We build physiotherapy equipment and sell it through dealers to clinics of Chinese medicine. Their therapists hold burning moxa over patients all day and breathe the smoke, so we need a moxibustion robot: an arm on a wheeled cart that does this work and cleans up its own smoke.

1. We'll build 200 a year. It is a premium product, but tooling must pay back over that number.
2. It burns moxa sticks 40 mm across and 60 mm long, and holds the ember 30 to 100 mm from the skin while it hovers, circles or pecks. It must watch distance and skin temperature.
3. The couch stands along one long side. The tool flange reaches at least 800 mm from the shoulder axis, with 5 kg in all, and joints turn at up to 180°/s.
4. Other heads will follow: tool flange to ISO 9409-1-50-4-M6.
5. It lights and puts out the moxa itself. No ash may fall on the patient, and whatever staff grip at the head stays cool enough for bare fingers.
6. Smoke is cleaned on board, with no duct to outside. If extraction fails, treatment ends.
7. On an emergency stop or a mains failure the ember must leave the patient. Staff must be able to push a dead arm aside.
8. The cart, arm aside, is at most 1,200 mm long and 650 mm wide however its castors stand; the whole machine weighs at most 160 kg. Its handle takes 500 N, lifting or leaning.
9. A sideways push of 150 N on the arm's highest joint mustn't tip it in any working pose (IEC 60601-1).
10. Supply is 220 V 50 Hz, 600 W, through a standard C14 inlet. The screen is a tablet of 244 x 170 x 7.5 mm.
11. Spills on top mustn't reach the electrics.
12. Filters change without tools. A dealer's technician can remove the arm, and lifts no more than 25 kg.
13. We can't pay for large injection moulds; small ones are fine. Assembly is by hand.

## Design

**What the ember asks of the arm**

A round ember could be aimed with five axes, but the flange must also take heads that aren't round, so I use six. A gantry over the couch would be stiffer, but it ties the machine to one couch. The arm has 405 mm from shoulder to elbow, 375 mm to the first wrist axis, and 100 mm more to the flange's axis. Stretched out, that is 880 mm.

At full stretch the 5 kg alone give 5 x 9.81 x 0.88 = 43 N m at the shoulder. With the arm's own weight I estimate 108 N m there and 9.9 N m at the first wrist axis, both still to be tested. Two joint sizes are meant to cover this, three of each: 115 N m rated and 150 peak, and 10 rated and 28 peak. The shoulder therefore has only 7 N m of continuous reserve and the wrist almost none; if the weighed arm asks more, motors and gears must grow.

Each joint is a frameless motor with a 100:1 strain-wave gear. Turning at 180°/s means 3,000 rpm at the motor. The large motor's 1.65 N m x 100 x 0.7 gives 115 N m. Its 2 N m brake sits on the motor shaft, so it holds 200 N m at the joint. A crossed roller bearing in the gear carries the link, and cables run through a tube in the middle. Motor and gear form a cartridge that enters from the output end; the drive board sits under a cap at the other end, where a technician can reach it.

The housings are sand cast in A356 and turned at barrel and neck. At 600 of each size a year, patterns pay where die-casting tools wouldn't, and machining from solid would turn most of the metal into swarf. The caps are small enough to mould in PC-ABS. The links are 6061 tubes with 3 mm walls, bonded and cross-pinned. The 86 mm upper tube sees 150,000 / 15,700 = 10 MPa at peak torque.

**A head that breathes**

If the head sat on the flange's axis, the flange would cover the centre of its back, which is where I want the smoke outlet. A milled bracket therefore sets the head 140 mm to one side, and the hose starts inside the bracket. This costs the last axis 2 x 9.81 x 0.14 = 2.7 N m.

The burner is a cartridge: a stainless tube with an aluminium cap. A spring feeds the stick against a bar grate, so the ember stays in one place as it burns. A gauze of 1 mm mesh lies in front. The grate is 86 % open and the gauze 64 %, so 55 % of the glow passes. A baffle round the burner makes part of the air enter through the mouth, so flakes are drawn inward. Every five minutes the arm shakes out the rest over an ash cup.

A push and a quarter turn lock the burner. The cross pin lies in a square notch 2.5 mm deep, so torque alone can't open it. Staff change it with a key that has a silicone grip. The nose, rear ring and knobs are beech, with 0.8 mm of play a side where nose and ring surround metal, because wood moves. A ring board behind the face carries three range finders, a skin thermometer and five lamps.

A gas flame on the deck would light the moxa, but it would need a bottle. I use an electric glow plate in one deck cup, raised 25 mm by a small actuator and live only while the head stands there. In the other cup the arm presses the smoke chamber's rim on a silicone collar and starves the ember.

**Cleaning 2.5 litres a second**

Moxa smoulders at about 65 W. Air at 2.5 l/s takes up 3 W/K, so it warms by 22 K. It passes a tar trap, a coarse pad, an H13 filter and carbon, and the blower comes last, in clean air. Through the 150 mm square windows it moves at 0.11 m/s, about a second in 110 mm of carbon. A suction sensor at the trap and a thermistor in the head's outlet each end the treatment; the thermistor trips at 70 °C, which corresponds to about 1.1 l/s.

The cassettes slide out through the door. Four thumb screws hold the lid and two more clamp the stack on its foam seals.

**A narrow cart under a long arm**

Covers that carried the arm would need thick mouldings. Instead, a welded frame of 30 x 30 x 2 steel tube stands on a 6 mm base plate, and a 12 mm steel plate on top takes the arm. At 150 N m the arm's four M8 screws pull about 150 / (2 x 0.0707) = 1,060 N each.

The castor stems stand 176 mm from the middle. With 30 mm of trail turned inward, the tipping line is only 146 mm out. Castors set wider, as the 650 mm would allow, would stand out further beyond the skirt, where feet and couch are, so I add four 20 mm steel slabs, 40 kg in all, along the wall away from the couch.

Plinth and top cap are vacuum formed in ABS and routed. The body is one laser-cut ABS sheet, bent hot at four corners. None of them needs a large injection mould. A steel bow inside the top cap's grip takes the hand's load: 250 x 190.5 / 464 = 103 MPa in each leg where it leaves its foot.

The deck lies 11 mm below the rim. Its edge is filled with sealant, a rubber ring grips the arm's foot, and a drain leads spills through the base on the filter side of a partition. Apart from the mains inlet, the blower and the parts at the deck, the electrics are on the other side.

**When something goes wrong**

The stop button tells the controller to draw the head 200 mm back; after 1.5 s a safety relay cuts the drives whatever the controller does. A 120 Wh battery lets the arm snuff a lit stick if the mains fails. A deck button releases the base brake from a 24 V output of the battery's own, which stays live when all else is cut off. The dead arm then swings aside and can't fall, since that axis is upright.

**Assembly and service**

The frame comes first, then smoke box, partition and electrical tray, plinth, shell, handle, top cap and deck. The arm is joined on the bench, lowered through the deck and bolted from below through a hatch in the far side. The head and then the tablet go on last, and the stretch hose slides in clips along the arm. The same hatch lets a dealer take the arm off.

**Check against the brief**

The model that follows still lacks a hand release for the base brake (7) and the castor switches (9), which hold up its release, as does the open pinch point at the deck's rim.

1. Volume: processes are chosen for 200 a year; whether tooling pays back has to be worked out from quotes. Price: not costed.
2. Stick size: met, as the burner takes 41.2 x 62 mm. Distance and temperature control: to be tested.
3. Reach: met, 880 mm. Payload and speed: to be tested; the shoulder has 115 N m for an estimated 108, the wrist 10 for 9.9.
4. Flange: met, four M6 on 50 mm with a 31.5 mm pilot.
5. Lighting, snuffing, ash and grip temperature: to be tested on the first burner.
6. On-board cleaning: met in layout; filtration and both trips to be tested.
7. Stop and mains failure: provided, to be tested. Release: provided only while the battery has charge, to be tested; I expect some 40 N at the head to push the arm aside. On the common 24 V supply the button would be dead if the mains failed while the moxa is cold, since the battery is then cut off. So it draws on a small converter in the battery's case, ahead of the relay that cuts it off. At rest this takes 5 mA, or 48 x 0.005 = 0.24 W, which empties 120 Wh in 500 hours. After three weeks without mains, or half that from half charge, the button is therefore dead until the robot is switched on again, and the controller lights no moxa before the battery is half full. A dead arm would then be stuck, so this stays open until the base brake has a hand release too.
8. Size: met, about 1,082 x 560 mm with the castor pedals turned outward. Mass: my budget is 120 kg and the pieces may add up to 137; met either way, to be weighed. Handle: the bow holds, since even 500 N on one leg give 205 MPa of S235's 235, but the screws of its feet stand 29 mm beside the tube, so lifting pries on them and on the rails' thin walls; that pull has to be worked out, then tested.
9. Tipping: missed without the castors' direction locks. Toward the couch I estimate 149 N. Away from it I get 136 N when treating and only 104 N with the arm over the deck. The locks, set with the wheels lengthwise, should add about 74 N m, which would bring all three above 150 N, but the lowest only to 104 + 74 / 1.37 = 158; to be tested, and if it fails the castors must stand wider. The locks must be set before work. A switch at each castor must keep work from starting until all four are locked so, and end it if one is let go; which castor takes one has to be worked out.
10. Inlet and tablet: met, a C14 module and a cradle for 7.5 mm. Power: to be tested; three large joints at full power would ask 1,560 W, so the controller must limit them.
11. Spills: to be tested.
12. Filters: met, with six thumb screws. Arm: about 20 kg without its head, to be weighed.
13. Tooling: met; the largest moulded piece, a cup's rim, is 138 mm across.

A hazard and a trade-off remain. The shoulder's barrel passes 38 mm above the deck and about 27 mm above its rim, which lets a finger pass, where ISO 13854 asks 25; tolerances may take under 2 mm of that, and have to be worked out. On a foot 25 mm shorter it would clear the rim by only 2 mm. For a hand it is still a pinch point without a guard, so the base joint is held to 20 N m there and backs off on contact. That is still 120 N at the rim, so the hazard is open until a guard is added or the force is proved harmless. With the elbow 1.3 m up the taller foot costs 2 % of the pushes in point 9, so toward the couch, at 149 N instead of 152, the locks are needed too. The hose leaves the deck beside the arm, so the base turns through 290° only.

design.py (build123d, millimetres) builds the pieces and their assembly, and ends with product, the parts list, where each made piece names the folder of its shop programs. Its other words: bodies: what moves as one, the first standing still; joins: how the copies of a body hold; joints: a tree, each at 0 in the pose drawn; holds_by: the pair that keeps a setting, or hand, or load; stops: copies that meet at the end of a range; couples: gears, screws, belts and cables; rolls: how it runs on the floor; springs: their two ends; cables: drawn only; order: each copy with the way it comes from, and how far; show: about six seconds of the product at work; along: threaded on before the wire is fixed; yearly: how many are made in a year; spec: the ratings, loads, sizes and flows of such a product; drives: what moves each axis; tools: tool points with their payload; unit: two parts of one bought reducer or screw. Part 1 of 5:

FILE: design.py
"""Open-flame moxibustion robot: a six-axis arm with a burner head on a closed cart that filters the smoke."""

import math
from functools import cache
from types import SimpleNamespace as Sizes

from build123d import *


# ---- Arm: axes and pose
ARM_X, ARM_Z = 134, 911  # the J1 axis, and the output face of its housing, so high that a finger passes between J2's barrel and the deck's rim
UPPER_ARM, FOREARM = 405, 375
POSE = Sizes(base=172, shoulder=10, elbow=89.5, wrist_1=-47, wrist_2=-149, flange=193)
BASE_RANGE = [-160, 130]  # all that the cart allows: at either end J2's barrel is about to meet the smoke hose, where that leaves the deck
GAP = 1  # between a housing and the link that it turns against
FIT = 0.02  # comes off the radius of a spigot or a bonded seat
LEAD = 0.5  # lead-in chamfer
STRETCH = 0.98  # a band is moulded so much smaller than its seat

# ---- Joints. z runs from the output face to the cap; the neck, which takes the next link, points along x.
# Behind its ledge the cast wall is bored to room_r as far as room_end: right through in the wrist, where the cap's posts stand 0.5 from it
LARGE = Sizes(
    name="Large", r=58, wall=4, room_r=54, room_end=53, height=137, seam=103, seam_slope=16, blend=5,
    neck_r=57, neck_z=60, seat=64, lip=10, lip_r=55.5, spigot_r=48.5, throat_r=43, band=2, key=3,
    cap_edge=4, cap_screws=4, groove_pitch=7, groove=1.8,
    # Strain-wave gear, size 25, 100:1, with its crossed roller bearing
    screw=4, screws=8, gear_r=55, gear_bolts=50, gear_z=5, gear_end=31, hat=4, out_r=45, out_bolts=38, wave_r=31,
    neck_screw=16, gear_screw=40, flange_screw=16, flange_seat=-4, casing_z=37, ledge_z=49, ledge_r=46, post_r=50,
    # Frameless motor, 48 V 520 W, 1.65 N m, between two 6805 bearings, whose seats (N7) are smaller by grip
    casing_r=45, stator_r=38, air_r=22.5, rotor_r=15, stator_z=43, stator_end=75, casing_end=77, plate_end=86,
    bearing="6805", shaft_r=12.5, inner_r=14.4, bearing_r=18.5, grip=0.01, bearing_w=7, bore_r=9.5, tube_r=8.5, tube_wall=1, steady="6703", steady_r=11.5,
    # Brake, encoder rings and drive board
    brake_r=32, brake_bolts=27, hub_r=18, lead_r=34.5, brake_end=99, brake_screw=20, ring_r=22.5, track_r=17, ring_end=110.5,
    board_z=112, board_r=46, board_bolts=41.5, board_screws=4, small_screw=3, plate_screw=16, spacer_flats=5,
    # The board's sockets: the plug, where its lead turns down, the way that it leaves
    sockets={"Tube power": ("Power plug", (-2, -1.5), 270, 2.5), "Tube signal": ("Signal plug", (2, 1.5), 90, 3), "Wrist power": ("Wrist plug", (-2, -1.5), 0, 1.5),
             "Neck power": ("Power plug", (50, 2.5), 325, 2), "Neck signal": ("Signal plug", (50, -4.5), 10, 3),
             "Motor": ("Large phase plug", (-48, -13), 233, 3), "Brake": ("Brake plug", (-17, -46.5), 250, 3)},
    # Rated is what the motor gives through a gear of 70 % efficiency; the gear bears 140 N m on average and 204 at peak.
    rated=115, peak=150, watts=520, hold=2, gear_size=25, grams=Sizes(case=560, out=620, wave=170, stator=640, rotor=235, brake=300, hub=50))
SMALL = Sizes(
    name="Small", r=38, wall=4.5, room_r=35.2, room_end=86, height=98, seam=73, seam_slope=14, blend=5,
    neck_r=37, neck_z=43, seat=48, lip=8, lip_r=35.5, spigot_r=30.5, throat_r=26, band=2, key=2.5,
    cap_edge=2.5, cap_screws=3, groove_pitch=5, groove=1.2,
    # Strain-wave gear, size 14, 100:1, with its crossed roller bearing
    screw=3, screws=6, gear_r=35, gear_bolts=32, gear_z=4, gear_end=24, hat=4, out_r=28, out_bolts=23, wave_r=18,
    neck_screw=12, gear_screw=30, flange_screw=12, flange_seat=-2, casing_z=28, ledge_z=35, ledge_r=29, post_r=32,
    # Frameless motor, 48 V 100 W, between two 6802 bearings
    casing_r=28.5, stator_r=23, air_r=14, rotor_r=9, stator_z=33, stator_end=49, casing_end=51, plate_end=58,
    bearing="6802", shaft_r=7.5, inner_r=8.95, bearing_r=12, grip=0.006, bearing_w=5, bore_r=5.5, tube_r=5, tube_wall=0.5, steady="6700", steady_r=7.5,
    # Brake, encoder rings and drive board
    brake_r=19, brake_bolts=15.5, hub_r=10, lead_r=20.5, brake_end=69, brake_screw=16, ring_r=18.5, track_r=14.5, ring_end=80.5,
    board_z=82, board_r=28.7, board_bolts=25.4, board_screws=3, small_screw=2.5, plate_screw=12, spacer_flats=4,
    sockets={"Tube power": ("Wrist plug", (1, -2), 255, 0), "Tube signal": ("Signal plug", (-1, 2), 75, 1.5),
             "Neck power": ("Wrist plug", (31.5, 5), 0, 0), "Neck signal": ("Signal plug", (31.5, -6), 0, 0),
             "Motor": ("Small phase plug", (-26, 18), 145, 0), "Brake": ("Brake plug", (2.5, -31.5), 275, 0)},
    rated=10, peak=28, watts=100, hold=0.4, gear_size=14, grams=Sizes(case=170, out=190, wave=50, stator=140, rotor=45, brake=90, hub=15))
RATIO, SHAFT_FLAT, PILOT, END_FLOAT, BOARD_T, SPACER_STUD = 100, 0.6, 1.5, 0.2, 1.6, 6
CAP_WALL, CAP_BOSS, CAP_SINK, BEAD, BEAD_H, SEAM_GAP, DRAFT = 2.5, 6, 3.5, 1.2, 4, 0.3, 0.75
STOCK = 2  # left on cast faces for machining
SWOOSH = [(-1.05, 0.07), (-0.9, 0.12), (-0.62, 0.3), (-0.3, 0.52), (0, 0.6), (0.35, 0.52)]  # the line low on a housing: x and z, as parts of its radius
SWOOSH_W, SWOOSH_DEPTH = 1.5, 0.5
KEY_L, STEADY_W = 8, 4  # the dowel that clocks a spigot, and the cable tube's bearing
DOWEL_OVER, DOWEL_UNDER, DOWEL_LAND, DOWEL_FLANK = 0.02, 0.06, 1, 30  # a gear's diamond dowel: shank (s6) over and head under its size, width of the lands, angle of the flanks
# Keyed plugs, each drawn mated with its socket: length, width, height, the socket's length, and the lead's diameter
PLUGS = {"Power plug": (22, 10, 5.2, 14, 4), "Large phase plug": (22, 12, 5.2, 14, 4), "Wrist plug": (11, 8.5, 2, 8, 3), "Small phase plug": (11, 12.5, 2, 8, 3),
         "Signal plug": (7.5, 8.2, 4.3, 5, 2.5), "Brake plug": (7.5, 5.8, 4.3, 5, 2)}
SOCKET_PINS, PIN_HOLE = {"Power plug": (13.1, (-2.5, 2.5)), "Large phase plug": (13.2, (-3.5, 0, 3.5))}, 1.9  # behind the socket's mouth, and across it
BEND = 3  # a lead's bend radius, in diameters

# ---- Links
UPPER_R, FORE_R, TUBE_WALL = 43, 36, 3
BELL_END, BELL_SEAT = 35, 14  # from the spigot's face
UPPER_TUBE = UPPER_ARM - 2 * (LARGE.seat + BELL_SEAT)
ELBOW_Z, ELBOW_END, ELBOW_SEAT, ELBOW_R = 51, 82, 64, 38
DOME_Z, DOME_TOP, DOME_WALL, DOME_BLEND = 14, 91, 4.5, 8
SOCKET_END, SOCKET_SEAT, FORE_SPIGOT = 30, 12, 35
FORE_TUBE = FOREARM - SMALL.seat - SOCKET_SEAT - ELBOW_SEAT
COLLAR_LINE, COLLAR_LINE_W, COLLAR_LINE_DEPTH = 6, 1, 0.5  # the fine ring on elbow and wrist socket, from the forearm's tube
LINK_PIN, LINK_PIN_Z, BELL_PIN_SINK, BELL_PIN, FORE_PIN = 4, 7, 1.5, 16, 6  # a cross pin near each end of a tube, and its two lengths
HOSE_D, HOSE_OFF, CLIP_W, CLIP_WALL, CLIP_SLIT, CLIP_WAIST, CLIP_EYE = 19, 22, 14, 3, 1.5, 14, 21
UPPER_CLIPS, FORE_CLIPS = (138, 270), (97, 280)  # from the shoulder, from the elbow
FOOT_BOLTS, FOOT_TAP, FOOT_PIN, FOOT_PIN_DEPTH = 50, 24, 6, 12  # under the deck
TOOL_FACE, TOOL_R, TOOL_BOLTS, TOOL_PILOT, TOOL_PIN = 22, 31.5, 25, 15.75, 6  # ISO 9409-1-50-4-M6

# ---- Head. z runs from its back to its face.
HEAD_OFFSET, BRACKET_R, BRACKET_TIP, BRACKET_H, BRACKET_FLOOR, COVER_T = 140, 45, 30, 32, 6, 2.5
POCKET_R, POCKET_TIP, HOSE_Z, TOOL_BORE = 37, 15, 20, 11  # inside the bracket
COVER_SCREWS = [(x, side * y) for x, y in ((0, 41), (58, 33.5)) for side in (-1, 1)]
HEAD_SCREWS, HEAD_LEAD = [(22, 0), (0, 22), (0, -22)], (-36, 16)  # from the head's axis
HEAD_R, SHELL_R, FACE_R, HEAD_L, NOSE_Z, RING_H = 55, 54, 48, 138, 78, 13
SHELL_BORE, SHELL_LIP, SHELL_END, NOSE_SCREW_Z, NOSE_FLOOR, BACK_R, BACK_T, SLEEVE_R = 52, 49, 91, 84, 133, 46, 11, 48.5
WINDOW_R, WINDOW_D, DARK_WINDOW_D, WINDOWS = 40.5, 6, 5, [g + a for g in (0, 120, 240) for a in (0, -30, 30)]
SENSOR_R, SENSOR_SCREWS, SENSOR_POST, SENSOR_POCKET = (33, 45), (39, (60, 180, 300)), 120, (7, 1.6)  # ring board behind the face
FINDER_H, THERMOMETER_H, THERMOMETER_ROOM, WINDOW_GAP, LENS_T, WEDGE, LEAD_BORE = 1, 3.5, 8, 0.3, 1, 10, 8.5
FINDERS, FINDER_ROOM = WINDOWS[2::3], 9  # the range finders' windows, as seen from the rear, and their counterbores
CHAMBER_R, CHAMBER_BORE, BURNER_R, BURNER_END, MOUTH_R, BURNER_LIP = 32, 31, 26.5, 136, 23.5, 22.5
MESH_Z, MESH_T, GRATE_PITCH, GRATE_BAR, GROOVE_Z, GROOVE_W, GROOVE_R = 130, 0.8, 7, 1, 134, 1, 24.3  # the grate, and the groove for the gauze's ring
BURNER_Z, BURNER_THREAD, BURNER_BORE, AIR_Z, AIR_D, BAFFLE_R, BAFFLE_Z = 42, 25, 24.2, 100, 8, 30, (108, 111)
PORT_R, SMOKE_Z, SMOKE_D, CHAMBER_SEAT, BOSS_R, BOSS_END, POST_R, POST_END = 8, 21, 7, 17, 14, 26, 10, 56
PROBE_TURN, PROBE_L, PROBE_THREAD, PROBE_HEAD, PROBE_BORE = 330, 30, 6, 3, 2.5  # the thermistor in the smoke's outlet
LOCK_Z, LOCK_FLOOR, LOCK_NOTCH, LOCK_PIN, LOCK_SPRING = 50, 3, 2.5, (4, 32), (25, 1.6)  # the burner's bayonet
BURNER_STUD, BURNER_STUDS = (3, 10), [(128, (0, 180)), (119, (90, 270))]
BYPASS_R, BYPASS_Z = 25.2, (95, 116)  # a recess in the burner's bore, by which the smoke passes the holder when the stick is short
MOXA_D, MOXA_L, HOLDER_T, SPRING_D, SPRING_WIRE = 40, 60, 3, 44, 1.3
KEY_R, KEY_WALL, KEY_H, KEY_SLOT, KEY_GRIP = 29, 2, 36, (4, 6, 10), (35, 21, 6)  # the burner's key
KEY_AT, KEY_OFF, KEY_CLIP_H = (15, 570), 37, 14  # its place inside the door
KNOB_D, KNOB_H, KNOB_Z, COLLAR_D, COLLAR_L = 11, 6, 6.5, 6, 7
WOOD_PLAY = 0.8  # a side, wherever beech lies round metal

# ---- Cart
BODY_L, BODY_W, BODY_R, SHELL_T = 880, 380, 90, 3
PLINTH_Z, PLINTH_TOP, PLINTH_T, PLINTH_LEDGE = 118, 220, 3, 30
PLINTH_ROWS = [(40, PLINTH_Z, 0), (39, 137, 10), (10, 172, 55), (5, PLINTH_TOP, 9), (-PLINTH_LEDGE, PLINTH_TOP, 0)]  # stand-out from the body, height, radius
CAP_LOW, CAP_HIGH, CAP_TOP, CAP_T, CAP_EDGE = 782, 840, 885, 3, 8
WAVE = [(-250, CAP_HIGH), (-140, 835), (-15, 813), (70, 794), (135, 786), (260, CAP_LOW)]  # lower edge of the top cap
CAP_SIDE, CAP_NOSE, CAP_TAIL = (194.5, 5.5, 11, 4), (442, 26, 54, 2.2), (558, 10, 10, 4)  # reach at the lower edge, lean, crown, its power
CAP_CORNERS, TAIL_CORNER = (94, 80), 22  # radii at the lower edge and at the top; the handle's are so much larger
DECK_Z, DECK_T, DECK_X, DECK_W, DECK_R, RECESS_GROW = 874, 3, (-416, 338), 310, 58, (2, 6)  # the recess is so much wider, at its floor and at its rim
GRIP_X, GRIP_W, GRIP_R = (-519, -441), 250, 38
VENT_X, VENT_Z, VENT_PITCH, VENT_HOLES = 215, 284, (7, 8), (4.4, 4, 3.6, 3.2, 2.8, 2.6, 2.4, 2.4, 2.4)  # hole sizes from the middle outward
INLET_X, INLET_Z, INLET_CUT = -231, 285, (47, 28)  # IEC 60320 C14 module
DOOR_W, DOOR_TOP, DOOR_T, DOOR_GAP, PULL_Z, PULL_CUT = 198, 725, 1.5, 2.5, 665, (84, 52)  # under the handle
HATCH_X, HATCH_Z, HATCH_R, HATCH_GAP = (32, 338), (246, 766), 10, 0.5  # flush, over the electrics in the far side
HATCH_LAP, HATCH_LIPS, HATCH_FRAME_T, HATCH_SCREW_ZS = 12, (16, 10), 6, (271, 428, 584, 741)  # its frame
CASTOR_XS, CASTOR_Y, WHEEL_R, TRAIL, TYRE_W, TYRE_Y, HUB_R = (-397, 427), 176, 50, 30, 19, 25, 39
CUP_X, CUP_Y, CUP_R, CUP_FLANGE, CUP_DEPTH, CUP_T, RIM_R, RIM_H = -88, 76, 59, 66, 46, 0.8, 69, 6
SNUFFER_R, SNUFFER_H = (28, 35), 20  # in the ash cup
BUTTON_X, BUTTON_YS, STOP_Y = -355, (-68, -4, 60), 122  # start, reset, brake release; stop
HOSE_PORT, LEAD_PORT = (226, -40), (-168, 113)  # the second is for the tablet's lead
DRAIN_AT, DRAIN_OUT, DRAIN_D, DRAIN_HEAD, DRAIN_L, DRAIN_HOSE = (-255, 95), (-150, 80), 8, 11, 25, 12  # the deck's drain, and where its hose leaves the base
FOOT_SEAL, FOOT_SEAL_T = (113.5, 136), 2  # under the deck
STAND_AT, STAND_TURN, STAND_LEAN, TABLET_LEAN = (-208, 121), 155, 10, 18
STAND_R, STAND_T, STAND_PIVOT, STAND_ARM, STAND_W, STAND_BAR, LUG_W, LUG_R, SHIM = 28, 5, 26, 108, 34, 8, 16, 7, 0.3
CRADLE_W, CRADLE_H, CRADLE_T, CRADLE_GAP, CRADLE_LIP, CRADLE_PIVOT = 96, 116, 2, 14, 8, (-14, 50)
TABLET = (244, 170, 7.5)
PAD, PAD_Z, PAD_T, TABLET_PLATE_T, SEAT_FLOOR, SEAT_GRIP = (80, 36), 94, 1.5, 0.5, 1.5, 0.2  # between cradle and tablet

# ---- Inside the cart
LOW_SPACER, TOP_SPACER, BASE_T, BASE_GROW, BOSS_T = 90, 45, 6, 31, 12
BASE_TOP = PLINTH_TOP - PLINTH_T - LOW_SPACER
FLOOR_Z = DECK_Z - DECK_T  # the top cap's recess
RAIL_TOP = FLOOR_Z - CAP_T - TOP_SPACER
TUBE, TUBE_T, TUBE_R, POST_XS, RAIL_Y, RAIL_X = 30, 2, 3, (-300, 35, 265), 140, (-340, 310)
POST_L = RAIL_TOP - TUBE - BASE_TOP
LOW_BOSSES = [(x, y) for x in (-320, 0, 320) for y in (-176, 176)]
STAY_XS, CAP_POST_XS = (-210, -165), (-290, -10, 290)
HANDLE_D, HANDLE_WALL, HANDLE_X, HANDLE_Y, HANDLE_R, HANDLE_RIB = 20, 2, (-528.5, -242), 169, 80, (170, 3)
HANDLE_FOOT, HANDLE_BOLT, HANDLE_FOOT_XS = (24, 50, 20), 12, (-326, -254)  # the bolt stands so far off the foot's middle
PLATE_X, PLATE_T, PLATE_BOLT_XS = (52, 212), 12, (80, 134, 188)
# The couch stands on the inlet's side, so the ballast lies along the other wall. With the castors trailing inward, 198 N m or more
# tip the treating robot toward the couch (149 N at the elbow) and 183 N m away from it; the castors' direction locks add 74 N m.
BALLAST_X, BALLAST_Y, BALLAST_STEP, BALLAST_T, BALLAST_SLABS = (-378, 430), 96, (-205, 122), 20, 4  # it steps back beside the filter box
BALLAST_BOLTS, BALLAST_PLAY, BALLAST_PASS = [(x, 140) for x in (-250, -60, 150, 360)], 5, 12
BATTERY_AT, BATTERY = (310, 45), (150, 95, 100)
SHEET_T, BOX_X, BOX_IN, BOX_FLOOR, BOX_TOP, BOX_FLANGE, BOX_WINDOW, BOX_PORT, BOX_BOLTS = 2, -308, 184, 250, 492, 22, 150, 32, 52
FILTERS, SHELF_Z = {"Carbon filter": 110, "Fine filter": 50, "Tar pad": 20}, 274  # heights, from the shelf upward
PRESS_T, PRESS_Y, PRESS_L, FILTER_GRIP = 4, 82, 30, (70, 16, 13)
FILTER_W, LID_SCREW_Y, EXHAUST, EXHAUST_D = 182, 60, (30, 205), 30
GASKET_T, GASKET_FITTED, SEAL_T, SEAL_FITTED = 3, 2, 6, 4  # foam, squeezed by a third at the lid and under the cassettes
BOX_FEET = [(BOX_X + x, y) for x in (-60, 60) for y in (-107, 107)]
WALL_Z, WALL_SCREW_ZS, WALL_HOLES = (BASE_TOP + 3, 780), (260, 740), {"Exhaust": (60, 215, 38), "Smoke": (-30, 690, 26), "Mains": (-100, 262, 20), "Loom": (-70, 520, 26), "Sensor": (70, 620, 20)}
GROMMET_WALL, CLAMP_W = 2.5, 7
NUT_HOLE, NUT_L, LARGE_NUT_HOLE, LARGE_NUT_L = 6, 9, 9, 14  # thin walls take M4 and M6 rivet nuts
TRAY_X, TRAY_Z, TRAY_T, TRAY_SCREW_ZS = (22, 400), (232, 775), 6, (362, 764)
UNITS = {  # middle on the tray (x, z), size (along x, along z, depth), feet along x or z
    "Arm supply": ((215, 690), (250, 127, 41), "x"), "Auxiliary supply": ((215, 558), (215, 115, 30), "x"), "Controller": ((150, 435), (180, 110, 55), "x"),
    "Safety relay": ((290, 432), (23, 100, 110), "z"), "Contactor": ((350, 432), (45, 70, 70), "z"), "Brake resistor": ((335, 300), (40, 100, 20), "z"),
    "Second contactor": ((367, 558), (45, 70, 70), "z"), "Precharge resistor": ((375, 665), (16, 30, 16), "z"),
    "Mains filter": ((100, 262), (60, 45, 35), "x"), "Fuse block": ((205, 350), (60, 30, 40), "x"),
    "Battery relay": ((282, 295), (45, 70, 70), "z"), "Precharge timer": ((380, 305), (18, 90, 65), "z"), "Suction sensor": ((52, 690), (36, 50, 28), "z")}
FAN, FAN_AT, FAN_BOLTS = 80, (205, VENT_Z), 35.75
TRAY_EARTHS, PLATE_EARTH, DECK_EARTH, DOOR_EARTH, STUD_D = [(62, 289), (58, 545)], (75, -95), (-290, 0), (-55, 560), 5
IO_AT, IO_SIZE, IO_CORNER, IO_BOLTS, IO_SPACER = (105, 335), (100, 70), 3, (45, 30), 10
IO_SOCKETS = {"Supply": (-40, 8), "CAN": (40, 10), "Relay": (40, -8), "Blower": (-24, -26), "Igniter": (-8, -26), "Lift": (8, -26), "Fan": (24, -26),
              "Start": (-20, 26), "Cup": (-6, 26), "Suction": (8, 26), "Hold": (22, 26)}  # along x and z from its middle
LIFT_Z, LIFT_STROKE, HEATER_Z, STEM_D, GUIDE_R = 755, 25, 835, 8, 7
GUARD_R, GUARD_BORE, GUARD_H, GUARD_SEAT, GUARD_THREAD, GUIDE_T, GRILLE_R, GUARD_AIR = 20, 17.2, 39, 37.5, 18, 5, 18.5, (8, 14)

UP = (Align.CENTER, Align.CENTER, Align.MIN)
DOWN = (Align.CENTER, Align.CENTER, Align.MAX)
CLEAR = {2: 2.4, 2.5: 2.9, 3: 3.4, 4: 4.5, 5: 5.5, 6: 6.6, 8: 9, 12: 13}  # clearance holes
HEAD = {2: 3.8, 2.5: 4.5, 3: 5.5, 4: 7, 5: 8.5, 6: 10, 8: 13}  # ISO 4762
SUNK = {2: 4.5, 3: 6.8, 4: 9}  # countersinks
PITCH = {2: 0.4, 2.5: 0.45, 3: 0.5, 4: 0.7, 5: 0.8, 6: 1, 8: 1.25, 12: 1.75}
FLIP = Rot(X=180)


def polar(r, angle):
    return r * math.cos(math.radians(angle)), r * math.sin(math.radians(angle))


def angles(count, first=0):
    return [first + 360 * k / count for k in range(count)]


def circle_of(r, turns):
    return [polar(r, a) for a in turns]


def radial(r, z, turns):
    """Places round the z axis whose own z points outward."""
    return [Rot(Z=a) * Pos(r, 0, z) * Rot(Y=90) for a in turns]


def contour(corners):
    """The points of an outline. A corner's third number is a chamfer or, if negative, a radius; an arc is (its end, a point half way)."""
    path = []
    for k, (x, y, *edge) in enumerate(corners):
        if not edge or not edge[0]:
            path.append(((x, y), None))
            continue
        corner = Vector(x, y)
        back, on = ((Vector(*corners[n % len(corners)][:2]) - corner).normalized() for n in (k - 1, k + 1))
        half = math.acos(back.dot(on)) / 2
        leg = edge[0] if edge[0] > 0 else -edge[0] / math.tan(half)
        middle = corner - (back + on).normalized() * edge[0] * (1 / math.sin(half) - 1)
        path += [(tuple(corner + back * leg)[:2], None), (tuple(corner + on * leg)[:2], tuple(middle)[:2] if edge[0] < 0 else None)]
    return path


def outline(corners, plane=Plane.XZ):
    """A sketch through the corners; in the XZ plane it is the half section of a turned piece."""
    path = contour(corners)
    with BuildSketch(plane) as sketch:
        with BuildLine():
            for (start, _), (end, middle) in zip(path[-1:] + path, path):
                if math.dist(start, end) > 1e-6:
                    ThreePointArc(start, middle, end) if middle else Line(start, end)
        make_face()
    return sketch.sketch


def ring(inner, outer, low, high, edge=0):
    """The half section of a plain ring."""
    return [(inner, low, edge if inner else 0), (outer, low, edge), (outer, high, edge), (inner, high, edge if inner else 0)]


def drill(places, d, depth):
    """Holes of one size, each running down its place's z."""
    with Locations(*places):
        Cylinder(d / 2, depth, align=DOWN, mode=Mode.SUBTRACT)


def sink(places, screw, depth):
    """Clearance holes, countersunk for ISO 10642."""
    r, rim = CLEAR[screw] / 2, SUNK[screw] / 2
    cutter = turned([(0, -depth), (r, -depth), (r, r - rim), (rim + 1, 1), (0, 1)])
    with Locations(*places):
        add(cutter, mode=Mode.SUBTRACT)


def on_level(z, spots, below=False):
    return [Pos(x, y, z) * (FLIP if below else Pos()) for x, y in spots]


def turned(corners):
    with BuildPart() as piece:
        revolve(outline(corners), Axis.Z)
    return piece.part


# ---------------------------------------------------------------- Standard parts


@cache
def cap_screw(d, length):
    """ISO 4762"""
    with BuildPart() as screw:
        revolve(outline([(0, -length), (d / 2, -length, 0.12 * d), (d / 2, 0), (HEAD[d] / 2, 0), (HEAD[d] / 2, d, 0.1 * d), (0, d)]), Axis.Z)
        with BuildSketch(Plane.XY.offset(d)):
            RegularPolygon(0.39 * d, 6, major_radius=False)
        extrude(amount=-0.55 * d, mode=Mode.SUBTRACT)
    return screw.part


@cache
def sunk_screw(d, length):
    """ISO 10642"""
    with BuildPart() as screw:
        revolve(outline([(0, -length), (d / 2, -length, 0.1 * d), (d / 2, -0.62 * d), (1.12 * d, 0), (0, 0)]), Axis.Z)
        with BuildSketch():
            RegularPolygon(0.32 * d, 6, major_radius=False)
        extrude(amount=-0.4 * d, mode=Mode.SUBTRACT)
    return screw.part


@cache
def tapping_screw(d, length):
    return turned([(0, -length), (0.1 * d, -length), (d / 2, 0.8 * d - length), (d / 2, 0), (0.95 * d, 0), (0.95 * d, 0.83 * d, -0.35 * d), (0, 0.83 * d)])


@cache
def hex_nut(d, flats, height):
    with BuildPart() as nut:
        with BuildSketch():
            RegularPolygon(flats / 2, 6, major_radius=False)
            Circle(d / 2, mode=Mode.SUBTRACT)
        extrude(amount=height)
    return nut.part


def lock_nut(d, flats, hexagon, height):
    """ISO 10511"""
    with BuildPart() as nut:
        add(hex_nut(d, flats, hexagon))
        add(turned([(d / 2, hexagon), (0.47 * flats, hexagon), (0.4 * flats, height), (d / 2, height)]))
    return nut.part


@cache
def button_screw(d, length):
    """ISO 7380"""
    with BuildPart() as screw:
        revolve(outline([(0, -length), (d / 2, -length, 0.12 * d), (d / 2, 0), (0.95 * d, 0), (0.95 * d, 0.55 * d, -0.48 * d), (0, 0.55 * d)]), Axis.Z)
        with BuildSketch(Plane.XY.offset(0.55 * d)):
            RegularPolygon(d / 3, 6, major_radius=False)
        extrude(amount=-0.35 * d, mode=Mode.SUBTRACT)
    return screw.part


def rivet_nut(d, hole, length):
    """With a flush head; the bulge that is drawn up behind the wall is left off"""
    return turned([(d / 2 + 0.15, 0), (hole / 2, 0), (hole / 2, -length, 0.3), (d / 2, -length), (d / 2, -3), (d / 2 + 0.15, -3)])


def plug(name):
    """A side-entry socket with its plug in it; the lead leaves at the origin, along x."""
    length, width, height, socket, _ = PLUGS[name]
    with BuildPart() as piece:
        with Locations((-length, 0)):
            Box(socket, width, height, align=(Align.MIN, Align.CENTER, Align.MIN))
        Box(length - socket, width - 2, height, align=(Align.MAX, Align.CENTER, Align.MIN))
    return piece.part


def hose_clamp(d):
    """A stepless ear clamp, closed on a hose; its ear is left off"""
    return turned(ring(d / 2, d / 2 + 0.7, -CLAMP_W / 2, CLAMP_W / 2))


@cache
def spacer(d, length, stud, across):
    """A hexagon spacer with a stud below z = 0 and a tapped hole in its top."""
    with BuildPart() as post:
        with BuildSketch():
            RegularPolygon(across / 2, 6, major_radius=False)
        extrude(amount=length)
        Cylinder(d / 2, stud, align=DOWN)
        drill([Pos(Z=length)], d, spacer_hole(d, length))
    return post.part


def spacer_hole(d, length):
    return min(3 * d, length - 2)


def pin(d, length):
    return turned(ring(0, d / 2, 0, length, 0.3))


def grommet(hole, sheet, wall=GROMMET_WALL):
    """Its groove takes a sheet that lies on z = 0."""
    r, bore = hole / 2, hole / 2 - wall
    return turned([(bore, -2), (r + 1, -2, -1), (r + 1, 0), (r, 0), (r, sheet), (r + 2, sheet), (r + 2, sheet + 2, -1), (bore, sheet + 2)])


def bearing_inner(s):
    return turned(ring(s.shaft_r, s.inner_r, 0, s.bearing_w))


def bearing_outer(s, wall=2):
    race = s.bearing_r - wall
    return turned([(s.inner_r + 0.05, 0.3), (race, 0.3), (race, 0), (s.bearing_r, 0), (s.bearing_r, s.bearing_w), (race, s.bearing_w),
                   (race, s.bearing_w - 0.3), (s.inner_r + 0.05, s.bearing_w - 0.3)])


# ---------------------------------------------------------------- Housings, caps and links


def neck(s):
    """The seat in a housing's neck: z points out of it, x toward the cap."""
    return Location(Plane((s.seat, 0, s.neck_z), x_dir=(0, 0, 1), z_dir=(1, 0, 0)))


def seam(s, lift=0):
    return Plane((0, 0, s.seam + lift), z_dir=(-math.tan(math.radians(s.seam_slope)), 0, 1))


def neck_turns(s):
    return angles(s.screws, 180 / s.screws)


def post_turns(s):
    return angles(s.cap_screws, 180 / s.cap_screws)


def gear_turns(s):
    """The gear's screws lie between the posts of the cap."""
    return angles(s.screws, 180 / s.screws)


def round_the_lip(s, seat):
    """Where the screws enter a lip that takes a spigot; the seat's z points out of the lip."""
    return [seat * p for p in radial(s.lip_r, s.lip / 2, neck_turns(s))]


def key_place(s):
    """One dowel, pressed into a spigot's face, clocks it in the seat."""
    return Pos(-(s.spigot_r + s.throat_r) / 2)


KEY_DEPTH, SLIP = KEY_L / 2 + 1, 0.05  # a dowel's second hole is so much wider


def lip_holes(s, seat):
    sink(round_the_lip(s, seat), s.screw, s.lip_r - s.spigot_r + 1)
    drill([seat * key_place(s)], s.key + SLIP, KEY_DEPTH)


def spigot_depth(s):
    return 3 * s.screw + 1


def spigot_holes(s, face):
    """Tapped radial holes in a spigot, and its dowel's; the face's z points into the spigot."""
    drill([face * p for p in radial(s.spigot_r, s.lip / 2, neck_turns(s))], s.screw, spigot_depth(s))
    drill([face * key_place(s) * FLIP], s.key, KEY_DEPTH)


def link_pin_place(r, z):
    """Drilled in line with the spigot's dowel, so that the pin sets the link's twist and backs up its bond."""
    return radial(r, z, [180])


def lip_cut(s):
    """What is turned away from a cast neck: the step for the band, the bore for the spigot and the face."""
    far = s.r + 10
    return [(0, 0), (s.spigot_r, 0), (s.spigot_r, s.lip, LEAD), (s.lip_r, s.lip), (s.lip_r, 0), (far, 0), (far, s.lip + 5), (0, s.lip + 5)]


def swoosh(s):
    """The cutter of the fine line that sweeps round the barrel, from the neck down to the output end."""
    low, high = ([(x * s.r, z * s.r + lift) for x, z in SWOOSH] for lift in (0, SWOOSH_W))
    with BuildPart() as cutter:
        with BuildSketch(Plane.XZ):
            with BuildLine():
                Spline(*low), Spline(*high), Line(low[0], high[0]), Line(low[-1], high[-1])
            make_face()
        extrude(amount=s.r + 1, both=True)
        Cylinder(s.r - SWOOSH_DEPTH, s.height, align=UP, mode=Mode.SUBTRACT)
    return cutter.part


def housing_skin(s, stock=0):
    with BuildPart() as skin:
        with Locations((0, 0, -20)):
            Cylinder(s.r, s.height + 40, align=UP, rotation=(0, 0, 180))
        with BuildSketch(Plane.YZ), Locations((0, s.neck_z)):
            Circle(s.neck_r)
        extrude(amount=s.seat + s.lip + stock)
        fillet(skin.edges().filter_by(lambda e: e.geom_type not in (GeomType.LINE, GeomType.CIRCLE)), s.blend)
        split(bisect_by=Plane.XY.offset(-stock))
        split(bisect_by=seam(s, stock), keep=Keep.BOTTOM)
        add(swoosh(s), mode=Mode.SUBTRACT)
    return skin.part


def housing_room(s, past=5):
    """The cored inside: the barrel with its ledge for the gear, and the throat of the neck."""
    top, inner = s.height + past, s.r - s.wall
    with BuildPart() as room:
        with BuildSketch(Plane.YZ), Locations((0, s.neck_z)):
            Circle(s.throat_r)
        extrude(amount=s.seat + s.lip + past)
        Cylinder(s.r, s.ledge_z + STOCK, align=UP, mode=Mode.SUBTRACT)
        revolve(outline([(0, -past), (s.gear_r - STOCK, -past), (s.gear_r - STOCK, s.casing_z - STOCK, -2), (s.ledge_r - STOCK, s.casing_z - STOCK),
                         (s.ledge_r - STOCK, s.ledge_z + STOCK), (inner, s.ledge_z + STOCK, -2), (inner, top), (0, top)]), Axis.Z)
    return room.part


def housing(s):
    with BuildPart() as piece:
        add(housing_skin(s))
        add(housing_room(s), mode=Mode.SUBTRACT)
        revolve(outline([(0, -1), (s.gear_r + LEAD + 1, -1), (s.gear_r, LEAD), (s.gear_r, s.casing_z), (s.ledge_r, s.casing_z), (s.ledge_r, s.ledge_z),
                         (s.room_r, s.ledge_z), (s.room_r, s.room_end), (0, s.room_end)]), Axis.Z, mode=Mode.SUBTRACT)
        add(neck(s) * turned(lip_cut(s)), mode=Mode.SUBTRACT)
        lip_holes(s, neck(s))
        drill(on_level(s.ledge_z, circle_of(s.gear_bolts, gear_turns(s))), s.screw, s.ledge_z - s.casing_z)
        drill(on_level(s.ledge_z, circle_of(s.post_r, post_turns(s))), 3, s.ledge_z - s.casing_z)
    return piece.part


def cap_grooves(s):
    """Fine grooves across the cap, round a plain field and clear of the screws."""
    field = s.r - s.cap_edge - 3
    with BuildSketch(Plane.XY.offset(s.height)) as grooves:
        with GridLocations(s.groove_pitch, 1, 2 * round(field / s.groove_pitch - 0.3), 1):
            Rectangle(s.groove, 2 * s.r)
        Circle(field, mode=Mode.INTERSECT)
        Polygon(*[(x * 2 * s.groove_pitch, (y * 0.55 + x * 0.15) * s.r) for x, y in ((-1, -1), (1, -1), (1, 1), (-1, 1))], align=None, mode=Mode.SUBTRACT)
        with Locations(*circle_of(s.post_r, post_turns(s))):
            Circle(5.5, mode=Mode.SUBTRACT)
    return grooves.sketch


def cap_radius(s, z):
    """The cap's skirt, which has the mould's draft."""
    return s.r - 0.3 - (z - s.seam) * math.tan(math.radians(DRAFT))


def cap(s):
    low, top, under = cap_radius(s, 0), cap_radius(s, s.height), s.height - CAP_WALL
    posts = on_level(s.height, circle_of(s.post_r, post_turns(s)))
    with BuildPart() as room:
        revolve(outline([(0, 0), (low - CAP_WALL, 0), (cap_radius(s, under) - CAP_WALL, under, -1), (0, under)]), Axis.Z)
        with BuildSketch(Plane.XY.offset(s.height - CAP_BOSS)), PolarLocations(s.post_r + 5, s.cap_screws, post_turns(s)[0]):
            SlotCenterToCenter(10, 9.5)
        extrude(amount=CAP_BOSS, taper=-2 * DRAFT, mode=Mode.SUBTRACT)
    with BuildPart() as piece:
        Cone(low + BEAD + 0.3, top + BEAD + 0.3, s.height, align=UP)
        split(bisect_by=seam(s, BEAD_H), keep=Keep.BOTTOM)
        revolve(outline([(0, 0), (low, 0), (top, s.height, -s.cap_edge), (0, s.height)]), Axis.Z)
        split(bisect_by=seam(s, SEAM_GAP))
        add(room, mode=Mode.SUBTRACT)
        drill(posts, CLEAR[3], CAP_BOSS)
        drill(posts, 6, CAP_SINK)
        extrude(cap_grooves(s), -0.6, mode=Mode.SUBTRACT)
    return piece.part


def band_outline(s):
    return ring(STRETCH * s.lip_r, s.lip_r + s.band, 0, s.lip)


def make_large_housing():
    return housing(LARGE)


def make_small_housing():
    return housing(SMALL)


def make_large_cap():
    return cap(LARGE)


def make_small_cap():
    return cap(SMALL)


def make_large_band():
    return turned(band_outline(LARGE))


def make_small_band():
    return turned(band_outline(SMALL))


def bell_outline(s=LARGE):
    spigot, bore = s.spigot_r - FIT, UPPER_R - TUBE_WALL
    return [(bore, 0, LEAD), (spigot, 0, LEAD), (spigot, s.lip + 0.2), (s.neck_r, s.lip + 0.2), (s.neck_r, 23, -20), (UPPER_R + 3, BELL_END),
            (UPPER_R, BELL_END, LEAD), (UPPER_R, BELL_SEAT), (bore, BELL_SEAT)]


BELL_PIN_AT = link_pin_place(LARGE.neck_r, BELL_SEAT + LINK_PIN_Z)
SOCKET_PIN_AT = link_pin_place(ELBOW_R, SOCKET_SEAT + LINK_PIN_Z)


def make_upper_arm_bell():
    with BuildPart() as piece:
        revolve(outline(bell_outline()), Axis.Z)
        spigot_holes(LARGE, Pos())
        drill(BELL_PIN_AT, LINK_PIN, LARGE.neck_r - UPPER_R + 1)
    return piece.part


def tube_outline(r, seat, grip, length):
    """A link's tube, turned at both ends for its bonded seats."""
    seat -= 0.05
    return [(r - TUBE_WALL, 0), (seat, 0, LEAD), (seat, grip), (r, grip), (r, length - grip), (seat, length - grip), (seat, length, LEAD), (r - TUBE_WALL, length)]


def upper_tube_outline():
    return tube_outline(UPPER_R, UPPER_R, BELL_END - BELL_SEAT + 0.2, UPPER_TUBE)


def fore_tube_outline():
    return tube_outline(FORE_R, FORE_SPIGOT, SOCKET_END - SOCKET_SEAT + 0.2, FORE_TUBE)


def tube_pin_places(r, length):
    return link_pin_place(r, LINK_PIN_Z) + link_pin_place(r, length - LINK_PIN_Z)


def link_tube(corners, r, length):
    with BuildPart() as piece:
        revolve(outline(corners), Axis.Z)
        drill(tube_pin_places(r, length), LINK_PIN + SLIP, TUBE_WALL + 1)
    return piece.part


def make_upper_arm_tube():
    return link_tube(upper_tube_outline(), UPPER_R, UPPER_TUBE)


def make_forearm_tube():
    return link_tube(fore_tube_outline(), FORE_R, FORE_TUBE)


def socket_outline(s=SMALL):
    spigot, bore = s.spigot_r - FIT, 23
    return [(bore, 0, LEAD), (spigot, 0, LEAD), (spigot, s.lip + 0.2), (ELBOW_R, s.lip + 0.2), (ELBOW_R, SOCKET_END, 1),
            (FORE_SPIGOT, SOCKET_END, LEAD), (FORE_SPIGOT, SOCKET_SEAT), (bore, SOCKET_SEAT)]


def collar_line(end):
    return turned(ring(ELBOW_R - COLLAR_LINE_DEPTH, ELBOW_R + 1, end - COLLAR_LINE - COLLAR_LINE_W, end - COLLAR_LINE))


def make_wrist_socket():
    with BuildPart() as piece:
        revolve(outline(socket_outline()), Axis.Z)
        add(collar_line(SOCKET_END), mode=Mode.SUBTRACT)
        spigot_holes(SMALL, Pos())
        drill(SOCKET_PIN_AT, LINK_PIN, ELBOW_R - FORE_SPIGOT + 1)
    return piece.part


ELBOW_PORT = Pos(Z=LARGE.lip) * FLIP  # the seat for J3's output flange
ELBOW_BRANCH = Location(Plane((0, 0, ELBOW_Z), x_dir=(0, 0, 1), z_dir=(1, 0, 0)))  # the forearm's axis
ELBOW_PIN_AT = [ELBOW_BRANCH * p for p in link_pin_place(ELBOW_R, ELBOW_SEAT + LINK_PIN_Z)]


def dome(r, top, foot):
    """The half section of the elbow's dome, which stands on the given points."""
    with BuildSketch(Plane.XZ) as half:
        with BuildLine():
            EllipticalCenterArc((0, foot[0][1]), r, top - foot[0][1], start_angle=0, arc_size=90)
            Polyline(*foot, (0, foot[-1][1]), (0, top))
        make_face()
    return half.sketch


def elbow_skin(stock=0):
    """A dome over J3's flange, out of which the forearm grows."""
    r = LARGE.neck_r
    with BuildPart() as skin:
        revolve(dome(r, DOME_TOP, [(r, DOME_Z), (r, -10)]).rotate(Axis.Z, 180), Axis.Z)
        with BuildSketch(Plane.YZ), Locations((0, ELBOW_Z)):
            Circle(ELBOW_R)
        extrude(amount=ELBOW_END + stock)
        fillet(skin.edges().filter_by(GeomType.BSPLINE).filter_by(lambda e: e.center().X > 1), DOME_BLEND)
        split(bisect_by=Plane.XY.offset(-stock))
    return skin.part


def elbow_room(past=5):
    r, throat = LARGE.neck_r - DOME_WALL, LARGE.throat_r
    with BuildPart() as room:
        revolve(dome(r, DOME_TOP - DOME_WALL, [(r, DOME_Z + 7), (throat, DOME_Z + 2), (throat, -past)]).rotate(Axis.Z, 180), Axis.Z)
        with BuildSketch(Plane.YZ), Locations((0, ELBOW_Z)):
            Circle(FORE_SPIGOT - TUBE_WALL)
        extrude(amount=ELBOW_END + past)
    return room.part


def make_elbow():
    with BuildPart() as piece:
        add(elbow_skin())
        add(elbow_room(), mode=Mode.SUBTRACT)
        add(ELBOW_PORT * turned(lip_cut(LARGE)), mode=Mode.SUBTRACT)
        add(ELBOW_BRANCH * turned([(0, ELBOW_SEAT), (FORE_SPIGOT, ELBOW_SEAT), (FORE_SPIGOT, ELBOW_END - LEAD), (FORE_SPIGOT + 2 * LEAD, ELBOW_END + LEAD), (0, ELBOW_END + LEAD)]),
            mode=Mode.SUBTRACT)
        add(ELBOW_BRANCH * collar_line(ELBOW_END), mode=Mode.SUBTRACT)
        lip_holes(LARGE, ELBOW_PORT)
        drill(ELBOW_PIN_AT, LINK_PIN, ELBOW_R - FORE_SPIGOT + 1)
    return piece.part


def clip_screw_x(r):
    return r + CLIP_WALL + 3.2

def hose_clip(r):
    """A slit collar, which one screw across the slit draws shut on the link. The hose slides freely in its eye."""
    with BuildPart() as piece:
        with BuildSketch():
            Circle(r + CLIP_WALL)
            Rectangle(r + HOSE_OFF, CLIP_WAIST, align=(Align.MIN, Align.CENTER))
            with Locations((r + HOSE_OFF, 0)):
                Circle(CLIP_EYE / 2 + CLIP_WALL)
                Circle(CLIP_EYE / 2, mode=Mode.SUBTRACT)
            Circle(r, mode=Mode.SUBTRACT)
            Rectangle(r + HOSE_OFF + HOSE_D, CLIP_SLIT, align=(Align.MIN, Align.CENTER), mode=Mode.SUBTRACT)
        extrude(amount=CLIP_W / 2, both=True)
        place = Pos(clip_screw_x(r), CLIP_WAIST / 2) * Rot(X=-90)
        drill([place], 2.3, CLIP_WAIST)
        drill([place], 3.2, CLIP_WAIST / 2)
        drill([place * Pos(Z=3)], 6, 4)
    return piece.part


def make_upper_arm_clip():
    return hose_clip(UPPER_R)


def make_forearm_clip():
    return hose_clip(FORE_R)


# ---------------------------------------------------------------- Inside a joint (all in the housing's coordinates)


def flange_turns(s):
    return angles(s.screws)


def spacer_turns(s):
    return angles(s.board_screws, 180 / s.board_screws)


def plate_turns(s):
    """The end plate's own screws lie between the board's spacers."""
    return angles(s.board_screws)


BRAKE_TURNS = angles(3)


def levels(s):
    """Heights that follow from the stack."""
    return Sizes(out=s.gear_z + 1, wave=s.gear_z + 6, hat=s.gear_end - s.hat, front=s.gear_end + 2, web=s.gear_end + 2 + s.bearing_w,
                 shaft_end=s.brake_end + 3.5, steady=s.brake_end + 4, spigot=-s.lip - GAP, end_r=s.shaft_r - 0.5, seal_r=s.shaft_r + 3.5)


def flange_outline(s):
    z, bore, recess = levels(s), s.tube_r - s.tube_wall, s.wave_r - 3
    return [(bore, -2, LEAD), (recess, -2, -1), (recess, z.spigot, LEAD), (s.spigot_r - FIT, z.spigot, LEAD), (s.spigot_r - FIT, -GAP), (s.out_r - 1, -GAP),
            (s.out_r - 1, z.out), (s.wave_r - FIT, z.out), (s.wave_r - FIT, z.out + 2, LEAD), (s.tube_r + FIT, z.out + 2, LEAD), (s.tube_r + FIT, 0), (bore, 0)]


def dowel_turns(s):
    return angles(2, 180 / s.screws)


def dowel_spots(s):
    """Two dowels of the screws' size clock the flange on the gear, and carry its torque if the screws' friction fails."""
    return circle_of(s.out_bolts, dowel_turns(s))


def dowel_length(s):
    return 2 * s.screw + 2


def dowel_depth(s):
    return dowel_length(s) / 2 + 1


def dowel_places(s):
    """The flange's pilot centres it, so each dowel is pressed in with its relief along the radius and its lands along the bolt circle."""
    return [Rot(Z=a) * Pos(s.out_bolts, 0, levels(s).out - dowel_length(s) / 2) for a in dowel_turns(s)]


def dowel(s):
    """A diamond pin. Its round shank ends under the flange's face; its head is relieved along x, and bears on two lands along y."""
    length, r, head_r = dowel_length(s), (s.screw + DOWEL_OVER) / 2, (s.screw - DOWEL_UNDER) / 2
    shank, slope = length / 2 - LEAD, math.tan(math.radians(DOWEL_FLANK))
    waist = DOWEL_LAND / 2 + slope * math.sqrt(head_r ** 2 - (DOWEL_LAND / 2) ** 2)
    with BuildPart() as piece:
        revolve(outline([(0, 0), (r, 0, 0.3), (r, shank), (head_r, shank), (head_r, length, LEAD), (0, length)]), Axis.Z)
        with BuildSketch(Plane.XY.offset(shank)):
            Circle(r + 1)
            Polygon((waist, 0), (0, waist / slope), (-waist, 0), (0, -waist / slope), align=None, mode=Mode.SUBTRACT)
        extrude(amount=length - shank, mode=Mode.SUBTRACT)
    return piece.part


def output_flange(s):
    z, bolts = levels(s), circle_of(s.out_bolts, flange_turns(s))
    with BuildPart() as piece:
        revolve(outline(flange_outline(s)), Axis.Z)
        drill(on_level(z.spigot, bolts, below=True), CLEAR[s.screw], z.out - z.spigot)
        drill(on_level(z.spigot, bolts, below=True), HEAD[s.screw] + 0.5, s.flange_seat - z.spigot)
        spigot_holes(s, Pos(Z=z.spigot))
        drill(on_level(z.out, dowel_spots(s)), s.screw, dowel_depth(s))
    return piece.part


def cable_tube_outline(s):
    """Bonded into the output flange and ground; a sealed bearing in the motor's encoder ring carries its far end, and keeps the gear's grease in."""
    return ring(s.tube_r - s.tube_wall, s.tube_r, 0, s.ring_end, 0.15)


def steady(s):
    return Sizes(shaft_r=s.tube_r, inner_r=s.tube_r + 0.9, bearing_r=s.steady_r, bearing_w=STEADY_W)


def lead_of(s, socket):
    """A socket's lead: its diameter, where it turns down, and the place of the plug's end on the board."""
    name, drop, turn, run = s.sockets[socket]
    d = PLUGS[name][-1]
    return Sizes(d=d, drop=drop, turn=turn, run=run, height=max(PLUGS[name][2] / 2, d / 2 + 0.1), at=Pos(*drop) * Rot(Z=turn) * Pos(-run - BEND * d),
                 angle=math.degrees(math.atan2(drop[1], drop[0])))


def lead_slot(s):
    """From, to and width of the slot in the end plate; it is open, so the motor's lead is laid in with its plug on."""
    lead = lead_of(s, "Motor")
    return polar(s.lead_r, lead.angle), polar(s.casing_r + 4, lead.angle), lead.d + 1


def casing_outline(s):
    z = levels(s)
    return [(s.bearing_r - 1.5, s.gear_end), (s.gear_r - FIT, s.gear_end, LEAD), (s.gear_r - FIT, s.casing_z, LEAD), (s.casing_r, s.casing_z), (s.casing_r, s.casing_end, LEAD),
            (s.stator_r + FIT, s.casing_end, LEAD), (s.stator_r + FIT, s.stator_z), (s.stator_r - 2, s.stator_z), (s.stator_r - 2, z.web), (s.bearing_r - s.grip, z.web, LEAD),
            (s.bearing_r - s.grip, z.front), (s.bearing_r - 1.5, z.front)]


CASING_TAP = 11


def motor_casing(s):
    with BuildPart() as piece:
        revolve(outline(casing_outline(s)), Axis.Z)
        drill(on_level(s.casing_z, circle_of(s.gear_bolts, gear_turns(s))), CLEAR[s.screw], s.casing_z - s.gear_end)
        drill(on_level(s.casing_end, circle_of(s.board_bolts, plate_turns(s))), s.small_screw, CASING_TAP)
    return piece.part


def end_plate_outline(s):
    low, shoulder = s.casing_end - PILOT, s.casing_end + s.bearing_w + END_FLOAT
    return [(s.bearing_r - s.grip, low, LEAD), (s.stator_r - FIT, low, LEAD), (s.stator_r - FIT, s.casing_end), (s.casing_r, s.casing_end), (s.casing_r, s.plate_end, LEAD),
            (s.bearing_r - 1.5, s.plate_end), (s.bearing_r - 1.5, shoulder), (s.bearing_r - s.grip, shoulder)]


def end_plate_taps(s):
    return circle_of(s.brake_bolts, BRAKE_TURNS) + circle_of(s.board_bolts, spacer_turns(s))


def end_plate(s):
    through = s.plate_end - s.casing_end + PILOT
    with BuildPart() as piece:
        revolve(outline(end_plate_outline(s)), Axis.Z)
        drill(on_level(s.plate_end, circle_of(s.board_bolts, plate_turns(s))), CLEAR[s.small_screw], s.plate_end - s.casing_end)
        drill(on_level(s.plate_end, end_plate_taps(s)), s.small_screw, through)
        start, end, width = lead_slot(s)
        with BuildSketch(Plane.XY.offset(s.plate_end)):
            SlotCenterPoint((Vector(start) + Vector(end)) / 2, end, width)
        extrude(amount=-through, mode=Mode.SUBTRACT)
    return piece.part


def shaft_outline(s):
    z, shoulder, rotor = levels(s), s.inner_r - 0.5, s.rotor_r - FIT
    return [(s.bore_r, z.wave), (z.end_r, z.wave, 0.3), (z.end_r, z.front - 1), (s.shaft_r, z.front), (s.shaft_r, z.web), (shoulder, z.web), (shoulder, z.web + 1),
            (s.rotor_r + 1, z.web + 1), (s.rotor_r + 1, s.stator_z), (rotor, s.stator_z), (rotor, s.casing_end - 1, 0.3), (shoulder, s.casing_end - 1), (shoulder, s.casing_end),
            (s.shaft_r, s.casing_end), (s.shaft_r, s.plate_end - 2), (z.end_r, s.plate_end - 1), (z.end_r, z.shaft_end, 0.3), (s.bore_r, z.shaft_end)]


def shaft_flats(s):
    """From and to of the flats that drive the wave generator and the brake's hub."""
    z = levels(s)
    return (z.wave, z.hat - 1), (s.plate_end + 1, z.shaft_end)


def motor_shaft(s):
    with BuildPart() as piece:
        revolve(outline(shaft_outline(s)), Axis.Z)
        for low, high in shaft_flats(s):
            with Locations((levels(s).end_r - SHAFT_FLAT, 0, low)):
                Box(5, 20, high - low, align=(Align.MIN, Align.CENTER, Align.MIN), mode=Mode.SUBTRACT)
    return piece.part


def keyed_hub(s, r, low, high):
    """A hub whose bore has the shaft's flat."""
    bore = levels(s).end_r + FIT
    with BuildPart() as piece:
        revolve(outline(ring(bore, r, low, high)), Axis.Z)
        with Locations((bore - SHAFT_FLAT, 0, low)):
            Box(1, bore, high - low, align=(Align.MIN, Align.CENTER, Align.MIN))
    return piece.part


def roller_track(s, r):
    """The vee between the two rings of the crossed roller bearing."""
    middle = s.gear_z + 7
    return [(r, middle - 2), (r + 1.5, middle), (r, middle + 2)]


def gear_case(s):
    z = levels(s)
    with BuildPart() as piece:
        revolve(outline([(s.gear_r - FIT, s.gear_z), (s.gear_r - FIT, s.gear_end), (z.seal_r, s.gear_end), (z.seal_r, z.hat), (s.out_r, z.hat),
                         *roller_track(s, s.out_r)[::-1], (s.out_r, s.gear_z)]), Axis.Z)
        drill(on_level(s.gear_end, circle_of(s.gear_bolts, gear_turns(s))), CLEAR[s.screw], s.gear_end - s.gear_z)
    return piece.part


GEAR_TAP = 9


def gear_output(s):
    z, r = levels(s), s.out_r - 0.05
    with BuildPart() as piece:
        revolve(outline([(s.wave_r, z.out), (r, z.out), *roller_track(s, r), (r, z.hat - 0.5), (s.wave_r, z.hat - 0.5)]), Axis.Z)
        drill(on_level(z.out, circle_of(s.out_bolts, flange_turns(s)), below=True), s.screw, GEAR_TAP)
        drill(on_level(z.out, dowel_spots(s), below=True), s.screw + FIT, dowel_depth(s))
    return piece.part


def wave_generator(s):
    return keyed_hub(s, s.wave_r - 0.2, *shaft_flats(s)[0])


def shaft_seal(s):
    z = levels(s)
    return turned([(z.end_r - 0.15, z.hat + 1), (z.end_r + 1.5, z.hat), (z.seal_r, z.hat), (z.seal_r, s.gear_end), (z.end_r + 1.5, s.gear_end)])


def stator(s):
    return turned(ring(s.air_r, s.stator_r, s.stator_z, s.stator_end))


def rotor(s):
    return turned(ring(s.rotor_r, s.air_r - 0.5, s.stator_z, s.stator_end))


def brake_case(s):
    bolts = on_level(s.brake_end, circle_of(s.brake_bolts, BRAKE_TURNS))
    with BuildPart() as piece:
        revolve(outline(ring(s.hub_r + 0.3, s.brake_r, s.plate_end, s.brake_end)), Axis.Z)
        drill(bolts, CLEAR[s.small_screw], s.brake_end - s.plate_end)
        drill(bolts, HEAD[s.small_screw] + 0.4, s.small_screw)
    return piece.part


def brake_hub(s):
    return keyed_hub(s, s.hub_r, s.plate_end + 1, s.brake_end + 0.5)


def motor_ring(s):
    """One track of fine poles, whose field dies away within 2 mm. Both rings and the tube's bearing are set with a retainer that lets go under a puller."""
    z, low = levels(s), s.brake_end + 0.5
    top, seat, shoulder = z.steady + STEADY_W, s.steady_r + FIT, s.steady_r - 0.7
    return turned([(z.end_r + FIT, low), (s.ring_r, low), (s.ring_r, s.ring_end), (s.track_r + 1, s.ring_end), (s.track_r + 1, top), (seat, top, 0.3),
                   (seat, z.steady), (shoulder, z.steady), (shoulder, z.shaft_end), (z.end_r + FIT, z.shaft_end)])


def output_ring(s):
    """A master and a nonius track of fine poles, which give the joint's angle at switch-on."""
    low, hub = levels(s).steady + STEADY_W, steady(s).inner_r - 0.1
    return turned([(s.tube_r + FIT, low), (hub, low), (hub, low + 0.5), (s.track_r, low + 0.5), (s.track_r, s.ring_end), (s.tube_r + FIT, s.ring_end)])


def board_spacer(s):
    """It stands in the end plate, and carries only the drive board."""
    return spacer(s.small_screw, s.board_z - s.plate_end, SPACER_STUD, s.spacer_flats)


def cap_post(s):
    return spacer(3, s.height - CAP_BOSS - s.ledge_z, SPACER_STUD, 4.6)


def board_hole(s):
    return s.tube_r - s.tube_wall + 0.5


def board_plan(s):
    """A ring with a bay for each lead to turn down in."""
    with BuildSketch() as plan:
        Circle(s.board_r)
        Circle(board_hole(s), mode=Mode.SUBTRACT)
        for lead in (lead_of(s, socket) for socket in s.sockets):
            width, reach = lead.d + 1, BEND * lead.d
            with Locations(lead.at * Pos(lead.run + (reach + width) / 2)):
                SlotOverall(reach + width - 2, width, mode=Mode.SUBTRACT)
    return plan.sketch


def drive_board(s):
    with BuildPart() as piece:
        extrude(board_plan(s), BOARD_T)
        drill(on_level(BOARD_T, circle_of(s.board_bolts, spacer_turns(s))), s.small_screw + 0.2, BOARD_T)
        for socket, (name, *_) in s.sockets.items():
            if name in SOCKET_PINS:
                (behind, across), (length, _, _, body, _) = SOCKET_PINS[name], PLUGS[name]
                drill([lead_of(s, socket).at * Pos(body - length - behind, y, BOARD_T) for y in across], PIN_HOLE, BOARD_T)
    return piece.part


def make_large_output_flange():
    return output_flange(LARGE)


def make_small_output_flange():
    return output_flange(SMALL)


def make_large_cable_tube():
    return turned(cable_tube_outline(LARGE))


def make_small_cable_tube():
    return turned(cable_tube_outline(SMALL))


def make_large_motor_casing():
    return motor_casing(LARGE)


def make_small_motor_casing():
    return motor_casing(SMALL)


def make_large_end_plate():
    return end_plate(LARGE)


def make_small_end_plate():
    return end_plate(SMALL)


def make_large_motor_shaft():
    return motor_shaft(LARGE)


def make_small_motor_shaft():
    return motor_shaft(SMALL)


def make_large_drive_board():
    return drive_board(LARGE)


def make_small_drive_board():
    return drive_board(SMALL)


# ---------------------------------------------------------------- Foot, tool flange and head

FOOT_H = ARM_Z - LARGE.lip - GAP - RAIL_TOP - PLATE_T
FOOT_TURNS, FOOT_PIN_TURNS, TOOL_TURNS = angles(4, 45), angles(2), angles(4, 45)


def foot_outline(s=LARGE):
    """z = 0 is the seat of J1's output flange. It is screwed to the arm on the bench, passes the deck with it, and is bolted from below."""
    return [(s.throat_r, -FOOT_H, LEAD), (s.lip_r + s.band, -FOOT_H, 1), (s.lip_r + s.band, 0), (s.lip_r, 0),
            (s.lip_r, s.lip), (s.spigot_r, s.lip, LEAD), (s.spigot_r, 0), (s.throat_r, 0)]


def foot_places(turns):
    return on_level(-FOOT_H, circle_of(FOOT_BOLTS, turns), below=True)


def make_arm_foot():
    with BuildPart() as piece:
        revolve(outline(foot_outline()), Axis.Z)
        lip_holes(LARGE, Pos())
        drill(foot_places(FOOT_TURNS), 8, FOOT_TAP)
        drill(foot_places(FOOT_PIN_TURNS), FOOT_PIN + SLIP, FOOT_PIN_DEPTH)
    return piece.part


TOOL_PORT = Pos(Z=SMALL.lip) * FLIP


def tool_flange_outline(s=SMALL):
    step = TOOL_FACE - 5
    return [(s.spigot_r, 0, LEAD), (s.lip_r, 0), (s.lip_r, s.lip), (s.lip_r + s.band, s.lip), (s.lip_r + s.band, step, 1), (TOOL_R, step), (TOOL_R, TOOL_FACE, LEAD),
            (TOOL_PILOT, TOOL_FACE, LEAD), (TOOL_PILOT, step), (TOOL_BORE, step), (TOOL_BORE, s.lip), (s.spigot_r, s.lip)]


def make_tool_flange():
    """ISO 9409-1-50-4-M6"""
    with BuildPart() as piece:
        revolve(outline(tool_flange_outline()), Axis.Z)
        lip_holes(SMALL, TOOL_PORT)
        drill(on_level(TOOL_FACE, circle_of(TOOL_BOLTS, TOOL_TURNS)), 6, TOOL_FACE - SMALL.lip)
        drill(on_level(TOOL_FACE, [(TOOL_BOLTS, 0)]), TOOL_PIN, TOOL_FACE - SMALL.lip)
    return piece.part


def lever_plan(r, tip, z):
    """Two circles, at J6 and at the head, and their tangents."""
    lean = math.degrees(math.acos((r - tip) / HEAD_OFFSET))
    (x0, y0), (x1, y1) = polar(r, lean), polar(tip, lean)
    with BuildSketch(Plane.XY.offset(z)) as plan:
        Circle(r)
        Polygon((x0, -y0), (HEAD_OFFSET + x1, -y1), (HEAD_OFFSET + x1, y1), (x0, y0), align=None)
        with Locations((HEAD_OFFSET, 0)):
            Circle(tip)
    return plan.sketch


HEAD_BOLTS = [(HEAD_OFFSET + x, y) for x, y in HEAD_SCREWS]
